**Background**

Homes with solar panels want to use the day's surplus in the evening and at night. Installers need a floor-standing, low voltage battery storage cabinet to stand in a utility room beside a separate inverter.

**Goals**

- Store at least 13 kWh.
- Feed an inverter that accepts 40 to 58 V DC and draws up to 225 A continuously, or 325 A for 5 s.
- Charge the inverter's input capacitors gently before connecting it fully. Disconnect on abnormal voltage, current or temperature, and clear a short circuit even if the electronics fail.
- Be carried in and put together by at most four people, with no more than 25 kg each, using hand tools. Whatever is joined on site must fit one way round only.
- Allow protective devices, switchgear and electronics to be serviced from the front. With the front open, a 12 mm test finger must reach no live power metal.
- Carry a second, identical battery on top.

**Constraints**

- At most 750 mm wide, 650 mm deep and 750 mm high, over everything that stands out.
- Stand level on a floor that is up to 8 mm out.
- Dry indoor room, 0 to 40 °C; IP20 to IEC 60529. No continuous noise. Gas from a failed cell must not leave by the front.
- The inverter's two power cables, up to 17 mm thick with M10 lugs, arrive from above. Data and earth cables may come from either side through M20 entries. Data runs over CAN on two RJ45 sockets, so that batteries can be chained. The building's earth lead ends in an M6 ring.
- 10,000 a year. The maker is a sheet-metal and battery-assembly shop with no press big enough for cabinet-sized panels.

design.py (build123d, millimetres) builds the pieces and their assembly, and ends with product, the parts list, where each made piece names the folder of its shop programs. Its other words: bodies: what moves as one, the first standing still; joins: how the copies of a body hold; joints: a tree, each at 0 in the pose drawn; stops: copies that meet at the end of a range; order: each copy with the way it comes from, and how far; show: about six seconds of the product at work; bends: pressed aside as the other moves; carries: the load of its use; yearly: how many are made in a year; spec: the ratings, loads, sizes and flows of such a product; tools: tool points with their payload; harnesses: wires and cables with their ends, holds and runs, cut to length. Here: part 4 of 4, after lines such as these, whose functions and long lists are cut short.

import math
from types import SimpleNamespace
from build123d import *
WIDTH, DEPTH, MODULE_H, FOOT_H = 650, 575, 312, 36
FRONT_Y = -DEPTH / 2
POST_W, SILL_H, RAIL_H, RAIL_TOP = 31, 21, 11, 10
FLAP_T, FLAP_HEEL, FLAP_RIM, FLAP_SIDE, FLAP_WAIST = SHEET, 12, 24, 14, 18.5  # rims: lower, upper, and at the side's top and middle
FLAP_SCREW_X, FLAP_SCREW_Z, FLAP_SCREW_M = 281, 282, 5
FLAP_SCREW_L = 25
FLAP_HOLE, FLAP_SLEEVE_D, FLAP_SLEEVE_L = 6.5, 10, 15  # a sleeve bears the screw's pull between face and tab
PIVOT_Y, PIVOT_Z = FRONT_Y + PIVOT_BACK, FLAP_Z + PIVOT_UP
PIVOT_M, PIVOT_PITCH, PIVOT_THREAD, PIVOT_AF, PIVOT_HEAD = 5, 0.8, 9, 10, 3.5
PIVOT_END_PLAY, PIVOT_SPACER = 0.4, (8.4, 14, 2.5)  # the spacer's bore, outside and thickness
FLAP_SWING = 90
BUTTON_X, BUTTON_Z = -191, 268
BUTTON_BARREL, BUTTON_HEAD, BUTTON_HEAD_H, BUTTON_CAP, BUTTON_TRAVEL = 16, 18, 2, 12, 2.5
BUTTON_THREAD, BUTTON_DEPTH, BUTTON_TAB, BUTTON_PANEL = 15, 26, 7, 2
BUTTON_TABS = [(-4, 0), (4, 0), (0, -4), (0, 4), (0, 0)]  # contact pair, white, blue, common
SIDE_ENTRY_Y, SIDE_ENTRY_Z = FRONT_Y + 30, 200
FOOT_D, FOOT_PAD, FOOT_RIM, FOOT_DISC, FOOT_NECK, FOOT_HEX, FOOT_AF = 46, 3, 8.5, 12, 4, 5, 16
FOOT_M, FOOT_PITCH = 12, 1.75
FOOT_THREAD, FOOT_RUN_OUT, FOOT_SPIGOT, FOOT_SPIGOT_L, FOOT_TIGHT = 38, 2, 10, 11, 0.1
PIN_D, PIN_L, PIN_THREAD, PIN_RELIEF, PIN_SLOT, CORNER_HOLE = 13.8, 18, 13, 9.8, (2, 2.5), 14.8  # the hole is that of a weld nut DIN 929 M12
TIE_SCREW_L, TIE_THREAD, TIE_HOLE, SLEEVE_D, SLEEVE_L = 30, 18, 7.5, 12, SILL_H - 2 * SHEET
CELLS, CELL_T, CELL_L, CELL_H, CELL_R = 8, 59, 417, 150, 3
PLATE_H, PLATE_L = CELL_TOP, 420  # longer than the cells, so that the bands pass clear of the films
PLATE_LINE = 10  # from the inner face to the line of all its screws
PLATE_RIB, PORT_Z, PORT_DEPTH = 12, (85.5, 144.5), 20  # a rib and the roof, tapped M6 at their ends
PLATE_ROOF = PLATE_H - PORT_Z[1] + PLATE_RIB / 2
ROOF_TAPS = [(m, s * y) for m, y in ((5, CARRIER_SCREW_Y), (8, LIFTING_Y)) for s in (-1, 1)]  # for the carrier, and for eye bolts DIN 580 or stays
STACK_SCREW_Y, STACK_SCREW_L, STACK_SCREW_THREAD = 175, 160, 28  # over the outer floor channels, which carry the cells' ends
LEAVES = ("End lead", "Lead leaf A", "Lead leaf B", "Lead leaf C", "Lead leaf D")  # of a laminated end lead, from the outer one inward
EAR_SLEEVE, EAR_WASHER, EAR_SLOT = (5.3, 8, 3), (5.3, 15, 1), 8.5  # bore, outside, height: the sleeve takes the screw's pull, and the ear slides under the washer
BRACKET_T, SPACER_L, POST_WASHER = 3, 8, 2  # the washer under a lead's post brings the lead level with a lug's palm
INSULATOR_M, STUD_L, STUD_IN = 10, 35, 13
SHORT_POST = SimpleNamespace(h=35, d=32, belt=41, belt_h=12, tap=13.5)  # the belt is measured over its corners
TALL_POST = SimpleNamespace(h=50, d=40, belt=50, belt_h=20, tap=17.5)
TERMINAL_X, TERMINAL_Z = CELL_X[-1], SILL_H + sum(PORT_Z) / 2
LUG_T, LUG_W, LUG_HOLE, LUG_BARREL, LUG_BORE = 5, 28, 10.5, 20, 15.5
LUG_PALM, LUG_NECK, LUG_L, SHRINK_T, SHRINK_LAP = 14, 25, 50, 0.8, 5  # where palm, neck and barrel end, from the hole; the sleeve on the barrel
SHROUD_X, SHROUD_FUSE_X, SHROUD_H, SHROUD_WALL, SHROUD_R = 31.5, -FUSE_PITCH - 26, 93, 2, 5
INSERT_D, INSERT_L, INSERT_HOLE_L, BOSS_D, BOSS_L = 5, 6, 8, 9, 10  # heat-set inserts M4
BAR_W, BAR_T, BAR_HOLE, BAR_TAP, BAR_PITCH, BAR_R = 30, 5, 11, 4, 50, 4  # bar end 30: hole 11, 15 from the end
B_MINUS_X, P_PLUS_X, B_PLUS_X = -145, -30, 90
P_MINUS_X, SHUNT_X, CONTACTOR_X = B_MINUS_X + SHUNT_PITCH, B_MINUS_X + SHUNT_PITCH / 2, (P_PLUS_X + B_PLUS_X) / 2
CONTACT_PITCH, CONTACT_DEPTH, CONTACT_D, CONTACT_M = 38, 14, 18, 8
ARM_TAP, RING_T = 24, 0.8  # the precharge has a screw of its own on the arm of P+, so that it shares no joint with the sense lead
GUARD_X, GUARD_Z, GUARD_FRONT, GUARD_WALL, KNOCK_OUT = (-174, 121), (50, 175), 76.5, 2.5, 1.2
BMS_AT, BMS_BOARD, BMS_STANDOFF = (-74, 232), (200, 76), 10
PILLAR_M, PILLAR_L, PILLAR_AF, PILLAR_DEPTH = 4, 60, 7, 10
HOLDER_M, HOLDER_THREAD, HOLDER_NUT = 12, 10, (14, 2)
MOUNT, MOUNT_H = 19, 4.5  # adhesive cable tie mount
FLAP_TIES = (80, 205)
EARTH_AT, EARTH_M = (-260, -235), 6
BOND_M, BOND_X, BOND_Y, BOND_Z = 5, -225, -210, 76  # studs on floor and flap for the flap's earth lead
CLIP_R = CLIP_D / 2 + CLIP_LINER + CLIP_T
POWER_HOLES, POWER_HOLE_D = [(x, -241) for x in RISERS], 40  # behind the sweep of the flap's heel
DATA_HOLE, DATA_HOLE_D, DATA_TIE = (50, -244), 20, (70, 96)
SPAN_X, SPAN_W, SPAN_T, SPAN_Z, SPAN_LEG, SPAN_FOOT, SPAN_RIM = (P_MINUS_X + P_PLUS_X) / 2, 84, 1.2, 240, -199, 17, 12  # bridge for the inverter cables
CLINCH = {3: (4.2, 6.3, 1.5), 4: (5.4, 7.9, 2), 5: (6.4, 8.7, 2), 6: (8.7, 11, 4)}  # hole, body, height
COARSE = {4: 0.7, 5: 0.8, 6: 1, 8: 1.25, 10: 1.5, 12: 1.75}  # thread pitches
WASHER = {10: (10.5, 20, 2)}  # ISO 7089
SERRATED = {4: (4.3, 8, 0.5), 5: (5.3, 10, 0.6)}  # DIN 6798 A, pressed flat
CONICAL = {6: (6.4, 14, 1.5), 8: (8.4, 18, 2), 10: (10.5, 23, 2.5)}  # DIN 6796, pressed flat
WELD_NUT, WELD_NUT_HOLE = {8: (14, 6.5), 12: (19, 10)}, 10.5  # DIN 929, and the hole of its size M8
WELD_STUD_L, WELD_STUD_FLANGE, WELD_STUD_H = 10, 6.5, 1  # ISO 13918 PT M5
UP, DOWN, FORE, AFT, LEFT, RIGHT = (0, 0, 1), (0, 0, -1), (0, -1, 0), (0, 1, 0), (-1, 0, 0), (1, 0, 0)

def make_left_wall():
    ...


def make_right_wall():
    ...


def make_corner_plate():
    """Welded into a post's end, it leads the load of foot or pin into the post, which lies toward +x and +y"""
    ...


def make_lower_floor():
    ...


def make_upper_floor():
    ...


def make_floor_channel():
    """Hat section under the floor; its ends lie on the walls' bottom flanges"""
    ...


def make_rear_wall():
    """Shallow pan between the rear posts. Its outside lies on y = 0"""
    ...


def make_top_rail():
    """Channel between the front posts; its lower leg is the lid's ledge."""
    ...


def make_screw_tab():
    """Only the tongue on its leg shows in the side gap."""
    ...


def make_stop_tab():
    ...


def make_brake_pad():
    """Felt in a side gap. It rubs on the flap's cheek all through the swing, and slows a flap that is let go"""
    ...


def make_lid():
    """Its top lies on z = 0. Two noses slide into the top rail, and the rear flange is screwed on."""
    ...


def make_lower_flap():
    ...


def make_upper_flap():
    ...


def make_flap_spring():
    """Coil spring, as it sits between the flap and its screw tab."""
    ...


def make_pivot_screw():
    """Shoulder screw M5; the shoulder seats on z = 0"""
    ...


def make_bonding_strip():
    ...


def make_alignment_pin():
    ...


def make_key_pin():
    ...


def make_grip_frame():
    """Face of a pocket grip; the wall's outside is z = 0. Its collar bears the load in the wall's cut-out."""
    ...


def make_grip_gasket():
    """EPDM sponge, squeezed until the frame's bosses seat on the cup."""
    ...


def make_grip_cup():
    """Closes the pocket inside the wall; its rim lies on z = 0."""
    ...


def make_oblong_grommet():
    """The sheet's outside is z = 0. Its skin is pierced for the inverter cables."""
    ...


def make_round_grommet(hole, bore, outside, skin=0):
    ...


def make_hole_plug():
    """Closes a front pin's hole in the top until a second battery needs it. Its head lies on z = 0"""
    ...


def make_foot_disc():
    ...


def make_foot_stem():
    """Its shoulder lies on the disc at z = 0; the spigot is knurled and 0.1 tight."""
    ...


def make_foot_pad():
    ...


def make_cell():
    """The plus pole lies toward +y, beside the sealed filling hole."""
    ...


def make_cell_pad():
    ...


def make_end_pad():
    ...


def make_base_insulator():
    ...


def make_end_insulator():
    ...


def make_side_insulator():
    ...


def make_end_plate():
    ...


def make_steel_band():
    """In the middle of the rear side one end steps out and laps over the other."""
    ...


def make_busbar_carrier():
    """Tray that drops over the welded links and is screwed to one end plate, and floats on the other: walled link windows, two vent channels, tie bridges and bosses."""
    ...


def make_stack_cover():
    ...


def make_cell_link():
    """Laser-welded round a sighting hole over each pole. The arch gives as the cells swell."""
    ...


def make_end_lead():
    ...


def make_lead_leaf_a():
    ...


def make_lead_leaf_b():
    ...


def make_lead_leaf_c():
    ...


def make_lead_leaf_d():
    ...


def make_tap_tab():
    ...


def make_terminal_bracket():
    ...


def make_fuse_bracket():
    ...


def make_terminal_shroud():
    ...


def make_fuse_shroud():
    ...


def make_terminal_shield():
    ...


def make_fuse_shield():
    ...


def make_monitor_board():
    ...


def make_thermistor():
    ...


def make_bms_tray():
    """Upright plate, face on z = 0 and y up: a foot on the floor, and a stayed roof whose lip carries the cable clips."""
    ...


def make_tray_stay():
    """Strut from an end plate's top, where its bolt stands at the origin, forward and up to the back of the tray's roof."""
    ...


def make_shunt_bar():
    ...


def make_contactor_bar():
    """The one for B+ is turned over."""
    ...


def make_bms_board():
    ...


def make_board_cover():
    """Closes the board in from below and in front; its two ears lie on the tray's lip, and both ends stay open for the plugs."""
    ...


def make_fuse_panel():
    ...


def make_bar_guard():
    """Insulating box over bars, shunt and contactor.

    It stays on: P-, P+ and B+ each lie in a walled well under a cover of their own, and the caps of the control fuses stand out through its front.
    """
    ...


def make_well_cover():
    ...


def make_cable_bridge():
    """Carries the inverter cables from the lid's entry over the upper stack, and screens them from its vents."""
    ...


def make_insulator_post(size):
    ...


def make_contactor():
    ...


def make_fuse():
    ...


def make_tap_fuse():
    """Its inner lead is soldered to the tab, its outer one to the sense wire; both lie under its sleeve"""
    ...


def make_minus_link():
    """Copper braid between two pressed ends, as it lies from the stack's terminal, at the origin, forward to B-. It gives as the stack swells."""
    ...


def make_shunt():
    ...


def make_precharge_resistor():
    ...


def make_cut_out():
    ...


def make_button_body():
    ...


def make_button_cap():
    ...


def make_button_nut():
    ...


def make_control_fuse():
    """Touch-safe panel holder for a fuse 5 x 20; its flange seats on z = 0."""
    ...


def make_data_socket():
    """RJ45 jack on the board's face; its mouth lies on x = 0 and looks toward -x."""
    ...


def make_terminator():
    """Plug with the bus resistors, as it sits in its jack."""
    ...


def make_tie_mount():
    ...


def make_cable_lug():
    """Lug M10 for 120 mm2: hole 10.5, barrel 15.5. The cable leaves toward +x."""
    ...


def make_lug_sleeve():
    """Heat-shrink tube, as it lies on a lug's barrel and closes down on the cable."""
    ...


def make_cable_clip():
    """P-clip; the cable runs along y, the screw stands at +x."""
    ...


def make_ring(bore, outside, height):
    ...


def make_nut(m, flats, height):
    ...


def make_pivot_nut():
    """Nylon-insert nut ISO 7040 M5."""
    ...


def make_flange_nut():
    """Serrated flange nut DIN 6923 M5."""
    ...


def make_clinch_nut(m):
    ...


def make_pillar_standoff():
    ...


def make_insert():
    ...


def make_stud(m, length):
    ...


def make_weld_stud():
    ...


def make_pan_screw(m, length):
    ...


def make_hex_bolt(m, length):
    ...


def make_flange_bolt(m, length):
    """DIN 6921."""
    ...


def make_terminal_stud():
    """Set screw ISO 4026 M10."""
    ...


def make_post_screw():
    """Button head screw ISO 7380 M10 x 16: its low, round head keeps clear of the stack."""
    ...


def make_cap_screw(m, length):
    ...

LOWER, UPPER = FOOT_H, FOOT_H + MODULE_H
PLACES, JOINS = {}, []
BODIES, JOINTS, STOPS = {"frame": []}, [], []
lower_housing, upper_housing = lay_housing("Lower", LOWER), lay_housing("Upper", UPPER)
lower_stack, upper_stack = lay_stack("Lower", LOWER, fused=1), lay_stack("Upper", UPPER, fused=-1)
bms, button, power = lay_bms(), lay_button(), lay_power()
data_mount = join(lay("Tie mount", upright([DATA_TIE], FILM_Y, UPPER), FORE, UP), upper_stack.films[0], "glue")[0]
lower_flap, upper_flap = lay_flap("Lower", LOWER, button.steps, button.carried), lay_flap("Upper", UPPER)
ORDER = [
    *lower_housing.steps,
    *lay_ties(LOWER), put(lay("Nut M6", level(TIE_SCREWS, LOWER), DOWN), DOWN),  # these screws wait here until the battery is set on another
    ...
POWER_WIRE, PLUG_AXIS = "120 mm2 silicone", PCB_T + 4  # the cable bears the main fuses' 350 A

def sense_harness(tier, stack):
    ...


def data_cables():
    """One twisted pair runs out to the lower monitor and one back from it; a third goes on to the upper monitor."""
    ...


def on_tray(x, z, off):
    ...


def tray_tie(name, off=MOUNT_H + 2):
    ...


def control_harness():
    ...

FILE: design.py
def button_lead():
    tabs = {str(pin): (BUTTON_X + x, FRONT_Y + BUTTON_DEPTH + BUTTON_TAB, LOWER + BUTTON_Z + z) for pin, (x, z) in enumerate(BUTTON_TABS, 1)}
    lying = MOUNT_H + 1.8
    holds = {name: {"tie": copy, "at": (BUTTON_X, FRONT_Y + FLAP_T + lying, LOWER + z), "along": UP}
             for name, copy, z in zip(("low", "high"), button.mounts, FLAP_TIES)}
    holds["tray"] = tray_tie("button", lying)
    lane = [on_tray(GUARD_X[0] - 4, TERMINAL_Z + s * SHROUD_H / 2, 12) for s in (1, -1)]  # between the guard and the minus terminal's shroud
    nets = (("WAKE_A", "yellow"), ("WAKE_B", "orange"), ("LED_WHITE", "white"), ("LED_BLUE", "blue"), ("+12V", "red"))
    return {"name": "Button lead", "after": "@lower flap",
            "ends": {"plug": {"board": bms.board, "ref": "J4"}, "button": {"on": "Button body-1", "by": "solder", "at": tabs["5"], "out": AFT, "pins": tabs}},
            "holds": holds,
            "runs": [["plug", 170, *lane, "tray"], ["tray", 120, (BUTTON_X - 4, PIVOT_Y + 28, LOWER + PIVOT_Z), "low"],
                     {"via": ["low", FLAP_TIES[1] - FLAP_TIES[0], "high"], "dressed": True}, ["high", 85, "button"]],
            "wires": [[net, f"plug.{pin}", f"button.{pin}", f"AWG26 flex {colour}", 0.02] for pin, (net, colour) in enumerate(nets, 1)]}


def power_cables():
    def place_of(copy):
        name, k = copy.rsplit("-", 1)
        return PLACES[name][int(k) - 1]

    def lug(k, on):
        copy = f"Cable lug-{k}"
        mouth = place_of(copy) * Pos(LUG_L, 0, LUG_BARREL / 2)
        return {"on": on, "drawn": copy, "by": "ring M10", "at": tuple(mouth.position), "out": tuple(mouth.x_axis.direction), "after": f"@{copy.lower()}"}

    def clip(copy):
        axis = place_of(copy) * Pos(0, 0, CLIP_R)
        return {"by": copy, "at": tuple(axis.position), "along": tuple(axis.y_axis.direction), "after": copy}

    deck = UPPER + SILL_H
    return [{"name": "Return cable", "after": "@cable lug-1", "ends": {"bms": lug(1, bms.bars[3]), "upper": lug(2, upper_stack.leads[1])},
             "holds": {"riser": clip(power.clips[1])},
             "runs": [["bms", 100, "riser", 205, (*POWER_HOLES[1], deck), "upper"]],
             "wires": [["B+", "bms.1", "upper.1", f"{POWER_WIRE} red", 250]]},
            {"name": "Series cable", "after": "@cable lug-3", "ends": {"lower": lug(3, "Terminal stud-3"), "upper": lug(4, "Terminal stud-5")},
             "holds": {"riser": clip(power.clips[0]), "leg": clip(power.clips[-1])},
             "runs": [["lower", 97, "riser", 280, (*POWER_HOLES[0], deck), (B_PLUS_X, SPAN_LEG - CLIP_R, deck + 50), "leg", 166, (P_MINUS_X - 10, SPAN_LEG - 14, deck + 17), "upper"]],
             "wires": [["MID", "lower.1", "upper.1", f"{POWER_WIRE} orange", 250]]}]


def earth_lead(tier, z0, housing, panel):
    return {"name": f"{tier} earth lead", "after": f"@{tier} flap".lower(),
            "ends": {"floor": {"on": housing.stud, "by": f"ring M{BOND_M}", "at": (BOND_X, BOND_Y, z0 + SILL_H), "out": FORE, "row": UP},
                     "flap": {"on": panel.stud, "by": f"ring M{BOND_M}", "at": (BOND_X, FRONT_Y + FLAP_T + WELD_STUD_H, z0 + BOND_Z), "out": DOWN, "row": AFT}},
            "runs": [["floor", 105, "flap"]], "wires": [["PE", "floor.1", "flap.1", "2.5 mm2 flex green-yellow"]]}


HARNESSES = [*power_cables(), *control_harness(), button_lead(), sense_harness("Lower", lower_stack), sense_harness("Upper", upper_stack), *data_cables(),
             earth_lead("Lower", LOWER, lower_housing, lower_flap), earth_lead("Upper", UPPER, upper_housing, upper_flap)]


def copies(name, piece):
    return [place * piece for place in PLACES[name]]


if __name__ == "__main__":
    assembly = Compound(children=[
        *copies("Left wall", make_left_wall()),  # Left wall
        *copies("Right wall", make_right_wall()),  # Right wall
        *copies("Corner plate", make_corner_plate()),  # Corner plate
        *copies("Lower floor", make_lower_floor()),  # Lower floor
        *copies("Upper floor", make_upper_floor()),  # Upper floor
        *copies("Floor channel", make_floor_channel()),  # Floor channel
        *copies("Rear wall", make_rear_wall()),  # Rear wall
        *copies("Top rail", make_top_rail()),  # Top rail
        *copies("Screw tab", make_screw_tab()),  # Screw tab
        *copies("Stop tab", make_stop_tab()),  # Stop tab
        *copies("Brake pad", make_brake_pad()),  # Brake pad
        *copies("Lid", make_lid()),  # Lid
        *copies("Lower flap", make_lower_flap()),  # Lower flap
        *copies("Upper flap", make_upper_flap()),  # Upper flap
        *copies("Flap spring", make_flap_spring()),  # Flap spring
        *copies("Pivot screw", make_pivot_screw()),  # Pivot screw
        *copies("Bonding strip", make_bonding_strip()),  # Bonding strip

        *copies("Shunt bar", make_shunt_bar()),  # Shunt bar
        *copies("Contactor bar", make_contactor_bar()),  # Contactor bar
        *copies("Alignment pin", make_alignment_pin()),  # Alignment pin
        *copies("Key pin", make_key_pin()),  # Key pin
        *copies("Grip frame", make_grip_frame()),  # Grip frame
        *copies("Grip cup", make_grip_cup()),  # Grip cup
        *copies("Grip gasket", make_grip_gasket()),  # Grip gasket
        *copies("Oblong grommet", make_oblong_grommet()),  # Oblong grommet
        *copies("Hole plug", make_hole_plug()),  # Hole plug
        *copies("Foot pad", make_foot_pad()),  # Foot pad
        *copies("Foot disc", make_foot_disc()),  # Foot disc
        *copies("Foot stem", make_foot_stem()),  # Foot stem
        *copies("Cell pad", make_cell_pad()),  # Cell pad
        *copies("End pad", make_end_pad()),  # End pad
        *copies("Base insulator", make_base_insulator()),  # Base insulator
        *copies("End insulator", make_end_insulator()),  # End insulator
        *copies("Side insulator", make_side_insulator()),  # Side insulator
        *copies("Stack cover", make_stack_cover()),  # Stack cover
        *copies("Terminal shroud", make_terminal_shroud()),  # Terminal shroud
        *copies("Fuse shroud", make_fuse_shroud()),  # Fuse shroud
        *copies("Terminal shield", make_terminal_shield()),  # Terminal shield
        *copies("Fuse shield", make_fuse_shield()),  # Fuse shield
        *copies("Well cover", make_well_cover()),  # Well cover
        *copies("Fuse panel", make_fuse_panel()),  # Fuse panel
        *copies("Bar guard", make_bar_guard()),  # Bar guard
        *copies("End plate", make_end_plate()),  # End plate
        *copies("Steel band", make_steel_band()),  # Steel band
        *copies("Busbar carrier", make_busbar_carrier()),  # Busbar carrier
        *copies("Cell link", make_cell_link()),  # Cell link
        *copies("End lead", make_end_lead()),  # End lead
        *copies("Lead leaf A", make_lead_leaf_a()),  # Lead leaf A
        *copies("Lead leaf B", make_lead_leaf_b()),  # Lead leaf B
        *copies("Lead leaf C", make_lead_leaf_c()),  # Lead leaf C
        *copies("Lead leaf D", make_lead_leaf_d()),  # Lead leaf D
        *copies("Tap tab", make_tap_tab()),  # Tap tab
        *copies("Terminal bracket", make_terminal_bracket()),  # Terminal bracket
        *copies("Fuse bracket", make_fuse_bracket()),  # Fuse bracket
        *copies("Cable bridge", make_cable_bridge()),  # Cable bridge
        *copies("BMS tray", make_bms_tray()),  # BMS tray
        *copies("Tray stay", make_tray_stay()),  # Tray stay
        *copies("Board cover", make_board_cover()),  # Board cover
        *copies("Monitor board", make_monitor_board()),  # Monitor board
        *copies("BMS board", make_bms_board()),  # BMS board
        *copies("Cell", make_cell()),  # Cell
        *copies("Minus link", make_minus_link()),  # Minus link
        *copies("Insulator post", make_insulator_post(TALL_POST)),  # Insulator post
        *copies("Terminal post", make_insulator_post(SHORT_POST)),  # Terminal post
        *copies("Contactor", make_contactor()),  # Contactor
        *copies("Fuse", make_fuse()),  # Fuse
        *copies("Shunt", make_shunt()),  # Shunt
        *copies("Precharge resistor", make_precharge_resistor()),  # Precharge resistor
        *copies("Thermal cut-out", make_cut_out()),  # Thermal cut-out
        *copies("Supply fuse", make_control_fuse()),  # Supply fuse
        *copies("Precharge fuse", make_control_fuse()),  # Precharge fuse
        *copies("Sense fuse", make_control_fuse()),  # Sense fuse
        *copies("Holder nut", make_nut(HOLDER_M, *HOLDER_NUT)),  # Holder nut
        *copies("Panel pillar", make_pillar_standoff()),  # Panel pillar
        *copies("Tap fuse", make_tap_fuse()),  # Tap fuse
        *copies("Thermistor", make_thermistor()),  # Thermistor
        *copies("Data socket", make_data_socket()),  # Data socket
        *copies("Terminator", make_terminator()),  # Terminator
        *copies("Tie mount", make_tie_mount()),  # Tie mount
        *copies("Button body", make_button_body()),  # Button body
        *copies("Button cap", make_button_cap()),  # Button cap
        *copies("Button nut", make_button_nut()),  # Button nut
        *copies("Side grommet", make_round_grommet(20, 15, 25, skin=0.8)),  # Side grommet
        *copies("Power grommet", make_round_grommet(POWER_HOLE_D, 32, 48)),  # Power grommet
        *copies("Data grommet", make_round_grommet(DATA_HOLE_D, 15, 25)),  # Data grommet
        *copies("Cable lug", make_cable_lug()),  # Cable lug
        *copies("Lug sleeve", make_lug_sleeve()),  # Lug sleeve
        *copies("Cable clip", make_cable_clip()),  # Cable clip
        *copies("Pivot spacer", make_ring(*PIVOT_SPACER)),  # Pivot spacer
        *copies("Spacer", make_ring(6.4, 12, SPACER_L)),  # Spacer
        *copies("Ear sleeve", make_ring(*EAR_SLEEVE)),  # Ear sleeve
        *copies("Ear washer", make_ring(*EAR_WASHER)),  # Ear washer
        *copies("Tie sleeve", make_ring(TIE_HOLE, SLEEVE_D, SLEEVE_L)),  # Tie sleeve
        *copies("Flap sleeve", make_ring(FLAP_HOLE, FLAP_SLEEVE_D, FLAP_SLEEVE_L)),  # Flap sleeve
        *copies("Weld nut M8", make_nut(8, *WELD_NUT[8])),  # Weld nut M8
        *copies("Weld nut M12", make_nut(12, *WELD_NUT[12])),  # Weld nut M12
        *copies("Weld stud", make_weld_stud()),  # Weld stud
        *copies("Flange nut", make_flange_nut()),  # Flange nut
        *copies("Lock washer M4", make_ring(*SERRATED[4])),  # Lock washer M4
        *copies("Lock washer M5", make_ring(*SERRATED[5])),  # Lock washer M5
        *copies("Conical washer M6", make_ring(*CONICAL[6])),  # Conical washer M6
        *copies("Conical washer M8", make_ring(*CONICAL[8])),  # Conical washer M8
        *copies("Conical washer M10", make_ring(*CONICAL[10])),  # Conical washer M10
        *copies("Clinch nut M3", make_clinch_nut(3)),  # Clinch nut M3
        *copies("Clinch nut M4", make_clinch_nut(4)),  # Clinch nut M4
        *copies("Clinch nut M5", make_clinch_nut(5)),  # Clinch nut M5
        *copies("Clinch nut M6", make_clinch_nut(6)),  # Clinch nut M6
        *copies("Washer M10", make_ring(*WASHER[10])),  # Washer M10
        *copies("Nut M6", make_nut(6, 10, 5.2)),  # Nut M6
        *copies("Nut M10", make_nut(10, 16, 8.4)),  # Nut M10
        *copies("Insert M4", make_insert()),  # Insert M4
        *copies("Pivot nut", make_pivot_nut()),  # Pivot nut
        *copies("Bolt M6x12", make_hex_bolt(6, 12)),  # Bolt M6x12
        *copies("Bolt M8x16", make_hex_bolt(8, 16)),  # Bolt M8x16
        *copies("Bolt M8x20", make_hex_bolt(8, 20)),  # Bolt M8x20
        *copies("Bolt M10x25", make_hex_bolt(10, 25)),  # Bolt M10x25
        *copies("Screw M3x8", make_pan_screw(3, 8)),  # Screw M3x8
        *copies("Screw M4x8", make_pan_screw(4, 8)),  # Screw M4x8
        *copies("Screw M5x8", make_pan_screw(5, 8)),  # Screw M5x8
        *copies("Screw M5x12", make_pan_screw(5, 12)),  # Screw M5x12
        *copies("Screw M5x14", make_pan_screw(5, 14)),  # Screw M5x14
        *copies("Post screw", make_post_screw()),  # Post screw
        *copies("Terminal stud", make_terminal_stud()),  # Terminal stud
        *copies("Tie screw", make_flange_bolt(6, TIE_SCREW_L)),  # Tie screw
        *copies("Flap screw", make_pan_screw(FLAP_SCREW_M, FLAP_SCREW_L)),  # Flap screw
        *copies("Tapping screw", make_pan_screw(2.9, 9.5)),  # Tapping screw
        *copies("Cap screw M6", make_cap_screw(6, 25)),  # Cap screw M6
        *copies("Stack screw", make_flange_bolt(8, STACK_SCREW_L)),  # Stack screw
        *copies("Lock nut", make_nut(FOOT_M, 18, 6)),  # Lock nut
        *copies("Standoff", make_ring(3, CLINCH[3][0], BMS_STANDOFF)),  # Standoff
        *copies("Stud M5", make_stud(BOND_M, 10)),  # Stud M5
        *copies("Earth stud", make_stud(EARTH_M, 16)),  # Earth stud
    ])

PAINT, DC01, S235, DX51D = "#e6e2db paint", "steel DC01", "mild steel S235", "galvanised steel DX51D"
CELL = f"prismatic LFP cell 3.2 V 300 Ah, {CELL_L} x {CELL_T} x {CELL_H}"
BUTTON = "panel push button 16 mm, momentary, flush, one make contact 3 A, ring lit white and blue 12 V"


def made(names, material, finish, **more):
    return {name: {"folder": name.lower().replace(" ", "_"), "material": material, "finish": finish, **more} for name in names.split(", ")}


def bought(name, material, finish, grams, **more):
    return {"bought": name, "material": material, "finish": finish, "grams": grams, **more}


def thread(d, pitch, z0, z1, male=False):
    return {"male": male, "d": d, "pitch": pitch, "from": [0, 0, z0], "to": [0, 0, z1]}


def tapped(m, mouth, depth):
    return {"male": False, "d": m, "pitch": COARSE[m], "from": mouth, "to": tuple(Vector(mouth) + depth)}


product = {
    "name": "Low-voltage battery storage cabinet, 51.2 V, 15.36 kWh",
    "yearly": 10000,
    "pieces": {
        **made("Left wall, Right wall, Lower floor, Upper floor", DC01, PAINT),
        **made("Corner plate, Floor channel, Rear wall, Top rail, Lid, Lower flap, Upper flap", DC01, PAINT),
        **made("Screw tab, Stop tab", S235, PAINT),
        **made("Pivot screw", "cold-heading steel C10C", "zinc steel", threads=[thread(PIVOT_M, PIVOT_PITCH, -PIVOT_PITCH, -PIVOT_THREAD, True)]),
        **made("Flap spring", "stainless steel 304", "stainless steel", flexible=True),
        **made("Bonding strip", "copper ETP", "tin"),
        **made("Shunt bar", "copper ETP", "tin", threads=[tapped(BAR_TAP, (BAR_PITCH / 2, 0, BAR_T), (0, 0, -BAR_T))]),
        **made("Contactor bar", "copper ETP", "tin", threads=[tapped(BAR_TAP, (*at, BAR_T), (0, 0, -BAR_T)) for at in ((BAR_PITCH / 2, 0), (BAR_PITCH, ARM_TAP))]),
        **made("Alignment pin, Key pin", "cold-heading steel C10C", "zinc steel", threads=[thread(FOOT_M, FOOT_PITCH, FOOT_RUN_OUT, PIN_THREAD, True)]),
        **made("Terminal shroud, Fuse shroud, Bar guard", "PA6-GF30 V0", "black plastic"),
        **made("Grip frame, Grip cup", "PA6-GF30 V0", "#e6e2db plastic"),
        **made("Grip gasket", "foam", "black rubber"),  # EPDM sponge
        **made("Brake pad", "felt", "#e6e2db felt"),
        **made("Oblong grommet, Hole plug, Foot pad", "rubber EPDM", "black rubber"),
        **made("Foot disc", "free-cutting steel 11SMnPb30", "chrome"),
        **made("Foot stem", "cold-heading steel C10C", "chrome",
               threads=[thread(FOOT_M, FOOT_PITCH, FOOT_NECK + FOOT_HEX + FOOT_RUN_OUT, FOOT_NECK + FOOT_HEX + FOOT_THREAD, True)]),
        **made("Cell pad, End pad", "foam", "white foam"),  # flame-retardant polypropylene foam
        **made("Base insulator, End insulator", "G10 laminate", "#c9b92e plastic"),
        **made("Side insulator, Stack cover, Terminal shield, Fuse shield, Well cover, Fuse panel", "PC V0", "clear"),
        **made("End plate", "aluminium 6063-T6", "aluminium",
               threads=[*(tapped(6, (PLATE_LINE, s * PLATE_L / 2, z), (0, -s * PORT_DEPTH, 0)) for s in (-1, 1) for z in PORT_Z),
                        *(tapped(m, (PLATE_LINE, y, PLATE_H), (0, 0, -PLATE_ROOF)) for m, y in ROOF_TAPS)]),
        **made("Steel band", "stainless steel 304", "stainless steel", flexible=True),
        **made("Busbar carrier", "PC-ABS V0", "black plastic"),
        **made("Cell link", "aluminium 1350", "aluminium"),
        **made("End lead", "aluminium 6101-T6", "nickel"),
        **made(", ".join(LEAVES[1:]), "aluminium 6101-T6", "aluminium"),
        **made("Tap tab", "nickel alloy 200", "nickel"),
        **made("Terminal bracket, Fuse bracket, Cable bridge, BMS tray, Tray stay, Board cover", DX51D, "zinc steel"),
        **made("Monitor board, BMS board", "FR4", "green plastic"),
        "Cell": bought(CELL, "aluminium case, blue film", "blue plastic", 6700),
        "Minus link": bought("flexible braided copper connector 120 mm2, 25 wide, sleeved, with pressed tinned ends for M10", "copper ETP", "tin", 115),
        **{name: bought(f"busbar insulator {size.h} high M10", "BMC with brass inserts", "red plastic", grams,
                        threads=[tapped(INSULATOR_M, (0, 0, z), (0, 0, way * size.tap)) for z, way in ((size.h, -1), (0, 1))])
           for name, size, grams in (("Insulator post", TALL_POST, 154.7), ("Terminal post", SHORT_POST, 75))},
        "Contactor": bought("sealed DC contactor 500 A 100 V, coil 12 V 6 W", "PBT-GF30 V0", "black plastic", 500,
                            threads=[tapped(CONTACT_M, (s * CONTACT_PITCH / 2, 0, TALL_POST.h), (0, 0, -CONTACT_DEPTH)) for s in (-1, 1)]),
        "Fuse": bought("bolted fuse 350 A 150 V DC 20 kA, sand-filled, offset tags for M10, centres 61", "copper and ceramic", "white ceramic", 110),
        "Shunt": bought("current shunt 500 A 50 mV, holes for M10, centres 60", "manganin copper alloy", "copper", 52),
        "Precharge resistor": bought("aluminium-housed resistor 22 ohm 50 W", "aluminium", "gold aluminium", 30),
        "Thermal cut-out": bought("thermal fuse 115 C, 10 A 60 V DC, insulated, with leads", "ceramic", "white ceramic", 1.5),
        **{name: bought(f"panel fuse holder M12 x 1, touch-safe, solder tags, with ceramic fuse 5 x 20, {rating} 125 V DC", "PA6 V0", "black plastic", 8,
                        threads=[thread(HOLDER_M, 1, 0, -HOLDER_THREAD, True)])
           for name, rating in (("Supply fuse", "4 A"), ("Precharge fuse", "time-lag 1 A"), ("Sense fuse", "0.5 A"))},
        "Holder nut": bought("thin panel nut M12x1, hexagon 14, 2 thick, brass", "brass", "nickel", 1.1, threads=[thread(HOLDER_M, 1, 0, HOLDER_NUT[1])]),
        "Panel pillar": bought("hexagon standoff M4 x 60, female-female, 7 across flats, brass", "brass", "brass", 20,
                               threads=[tapped(PILLAR_M, (0, 0, z), (0, 0, way * PILLAR_DEPTH)) for z, way in ((0, 1), (PILLAR_L, -1))]),
        "Tap fuse": bought("subminiature leaded fuse 1 A 125 V DC, in an insulating sleeve", "ceramic", "green plastic", 0.3),
        "Thermistor": bought("NTC thermistor 10 k, insulated, with leads", "epoxy", "black plastic", 0.5),
        "Data socket": bought("RJ45 board jack 8P8C, side entry", "PBT-GF30 V0", "black plastic", 3),
        "Terminator": bought("RJ45 bus terminating plug, 120 ohm", "PC", "grey plastic", 3),
        "Tie mount": bought("adhesive cable tie mount 19 x 19, nylon", "PA6", "white plastic", 0.8),
        "Button body": bought(BUTTON, "stainless steel 304", "stainless steel", 13.7, threads=[thread(BUTTON_BARREL, 1, 0, -BUTTON_THREAD, True)]),
        "Button cap": bought(BUTTON, "stainless steel 304", "stainless steel", 2.3),
        "Button nut": bought(BUTTON, "nickel brass", "nickel", 2.4, threads=[thread(BUTTON_BARREL, 1, -BUTTON_PANEL, -BUTTON_PANEL - 3)]),
        "Side grommet": bought("push-in membrane grommet M20, 1.5 mm panel", "rubber", "black rubber", 2.1, flexible=True),
        "Power grommet": bought("push-in open grommet M40, bore 32, 1.5 mm panel", "rubber", "black rubber", 6, flexible=True),
        "Data grommet": bought("push-in open grommet M20, bore 15, 1.5 mm panel", "rubber", "black rubber", 1.9, flexible=True),
        "Cable lug": bought("tubular crimp lug 120 mm2, M10, tinned copper", "copper ETP", "tin", 70),
        "Lug sleeve": bought("adhesive-lined heat-shrink tube 24/8, 30 long", "polyolefin", "black plastic", 1.5, flexible=True),
        "Cable clip": bought("cushioned steel cable clamp 17, 12 wide, screw M5", "zinc steel", "zinc steel", 8.5),
        "Pivot spacer": bought("plastic washer M8, 8.4 x 14 x 2.5, nylon", "PA6", "white plastic", 0.3),
        "Spacer": bought("aluminium round spacer M6 x 8, plain, outside 12", "aluminium", "aluminium", 1.7),
        "Ear sleeve": bought("aluminium round spacer M5 x 3, plain, outside 8", "aluminium", "aluminium", 0.2),
        "Ear washer": bought("large or penny washer ISO7093 M5, 15 x 1, zinc steel", "mild steel", "zinc steel", 1.2),
        "Tie sleeve": bought("steel round spacer 18 long, bore 7.5, outside 12, unplated", S235, PAINT, 9.7),
        "Flap sleeve": bought("steel round spacer 15 long, bore 6.5, outside 10, unplated", S235, PAINT, 5.3),
        "Weld stud": bought("weld stud M5 x 10, ISO 13918 PT, steel 4.8, copper plated", S235, "copper plated steel", 1.4,
                            threads=[thread(BOND_M, COARSE[BOND_M], 2 * WELD_STUD_H, WELD_STUD_L, True)]),
        "Flange nut": bought("serrated flange nut M5, class 8, zinc plated, DIN 6923", "steel, class 8", "zinc steel", 2.1,
                             threads=[thread(BOND_M, COARSE[BOND_M], 0, 5)]),
        **{f"Weld nut M{m}": bought(f"weld nut DIN 929 M{m}", S235, PAINT, grams, threads=[thread(m, pitch, 0, WELD_NUT[m][1])])
           for m, pitch, grams in ((8, 1.25, 6), (12, FOOT_PITCH, 16))},
        **{f"Conical washer M{m}": bought(f"conical washer DIN 6796 M{m}", "spring steel", "zinc steel", grams) for m, grams in ((6, 1.4), (8, 3), (10, 6.5))},
        **{f"Lock washer M{m}": bought(f"serrated lock washer DIN 6798 A M{m}", "spring steel", "zinc steel", grams) for m, grams in ((4, 0.1), (5, 0.2))},
        **{f"Clinch nut M{m}": {"bought": f"CLINCH M{m}"} for m in CLINCH},
        **{f"Washer M{m}": {"bought": f"ISO7089 M{m}"} for m in WASHER},
        **{f"Nut M{m}": {"bought": f"ISO4032 M{m}"} for m in (6, 10)},
        **{f"Bolt {size}": {"bought": f"ISO4017 {size}"} for size in ("M6x12", "M8x16", "M8x20", "M10x25")},
        **{f"Screw {size}": {"bought": f"ISO7045 {size}"} for size in ("M3x8", "M4x8", "M5x8", "M5x12", "M5x14")},
        "Post screw": {"bought": "ISO7380 M10x16"},
        "Pivot nut": {"bought": f"ISO7040 M{PIVOT_M}"},
        "Terminal stud": {"bought": f"ISO4026 M{INSULATOR_M}x{STUD_L}"},
        "Insert M4": {"bought": f"INSERT M4x{INSERT_L}"},
        "Tie screw": bought(f"hex flange bolt M6 x {TIE_SCREW_L}, class 8.8, zinc plated, DIN 6921", "steel, class 8.8", "zinc steel", 10,
                            threads=[thread(6, COARSE[6], TIE_THREAD - TIE_SCREW_L, -TIE_SCREW_L, True)]),
        "Flap screw": {"bought": f"ISO7045 M{FLAP_SCREW_M}x{FLAP_SCREW_L}"},
        "Tapping screw": {"bought": "TAPPING 2.9x9.5"},
        "Cap screw M6": {"bought": "ISO4762 M6x25"},
        "Stack screw": bought(f"hex flange bolt M8 x {STACK_SCREW_L}, class 8.8, zinc plated, DIN 6921", "steel, class 8.8", "zinc steel", 72,
                              threads=[thread(8, COARSE[8], STACK_SCREW_THREAD - STACK_SCREW_L, -STACK_SCREW_L, True)]),
        "Lock nut": {"bought": "ISO4035 M12"},
        "Standoff": {"bought": "STANDOFF M3x10"},
        "Stud M5": {"bought": "STUD M5x10"},
        "Earth stud": {"bought": "STUD M6x16"},
    },
    "bodies": BODIES,
    "joins": JOINS,
    "joints": [*JOINTS, button.joint],
    "stops": STOPS,
    "bends": lower_flap.pressed + upper_flap.pressed,
    "order": ORDER,
    "harnesses": HARNESSES,
    "show": [
        {"move": {"button": BUTTON_TRAVEL}, "seconds": 0.4},
        {"move": {"button": 0}, "seconds": 0.4},
        {"move": upper_flap.undone | lower_flap.undone, "seconds": 0.7},
        {"move": {"lower flap": FLAP_SWING}, "seconds": 1.5},
        {"move": {"upper flap": FLAP_SWING}, "seconds": 1.6},
        {"move": {"upper flap": 0, "lower flap": 0}, "seconds": 1.3},
        {"move": dict.fromkeys(upper_flap.undone | lower_flap.undone, 0), "seconds": 0.5},
    ],
    "carries": [{"on": upper_housing.walls, "newtons": 1610}],  # a second battery, with pins in place of its feet, held by these, two tie screws and the rear strips
    "spec": {
        "size": [WIDTH, DEPTH, FOOT_H + 2 * MODULE_H],  # the housing; foot discs, grips and grommets stand out of it
        "grams": 164000,
        "volts": 51.2, "amps": 250, "hz": 0, "ka": 7, "watts_lost": 315, "cooling": "AN", "ip": 20,  # fault current and loss are estimates
        "mates": [["Cable lug-1", "lug M10"], ["Cable lug-2", "lug M10"], ["Earth stud-1", "stud M6"], ["Terminal stud-2", "strip holder 61"],
                  ["Fuse-1", "strip fuse 61"],
                  *[[wall, "gland hole M20", (s * WIDTH / 2, SIDE_ENTRY_Y, LOWER + SIDE_ENTRY_Z), (s, 0, 0)] for s, wall in zip((-1, 1), lower_housing.walls)]],
        "swap": {"pull": FORE, "grip": "Fuse-1", "release": "two nuts M10", "live": True, "tools": True},
        "loads": [{"on": "Grip frame-1", "newtons": 210, "way": UP}],  # a quarter of a module
    },
}
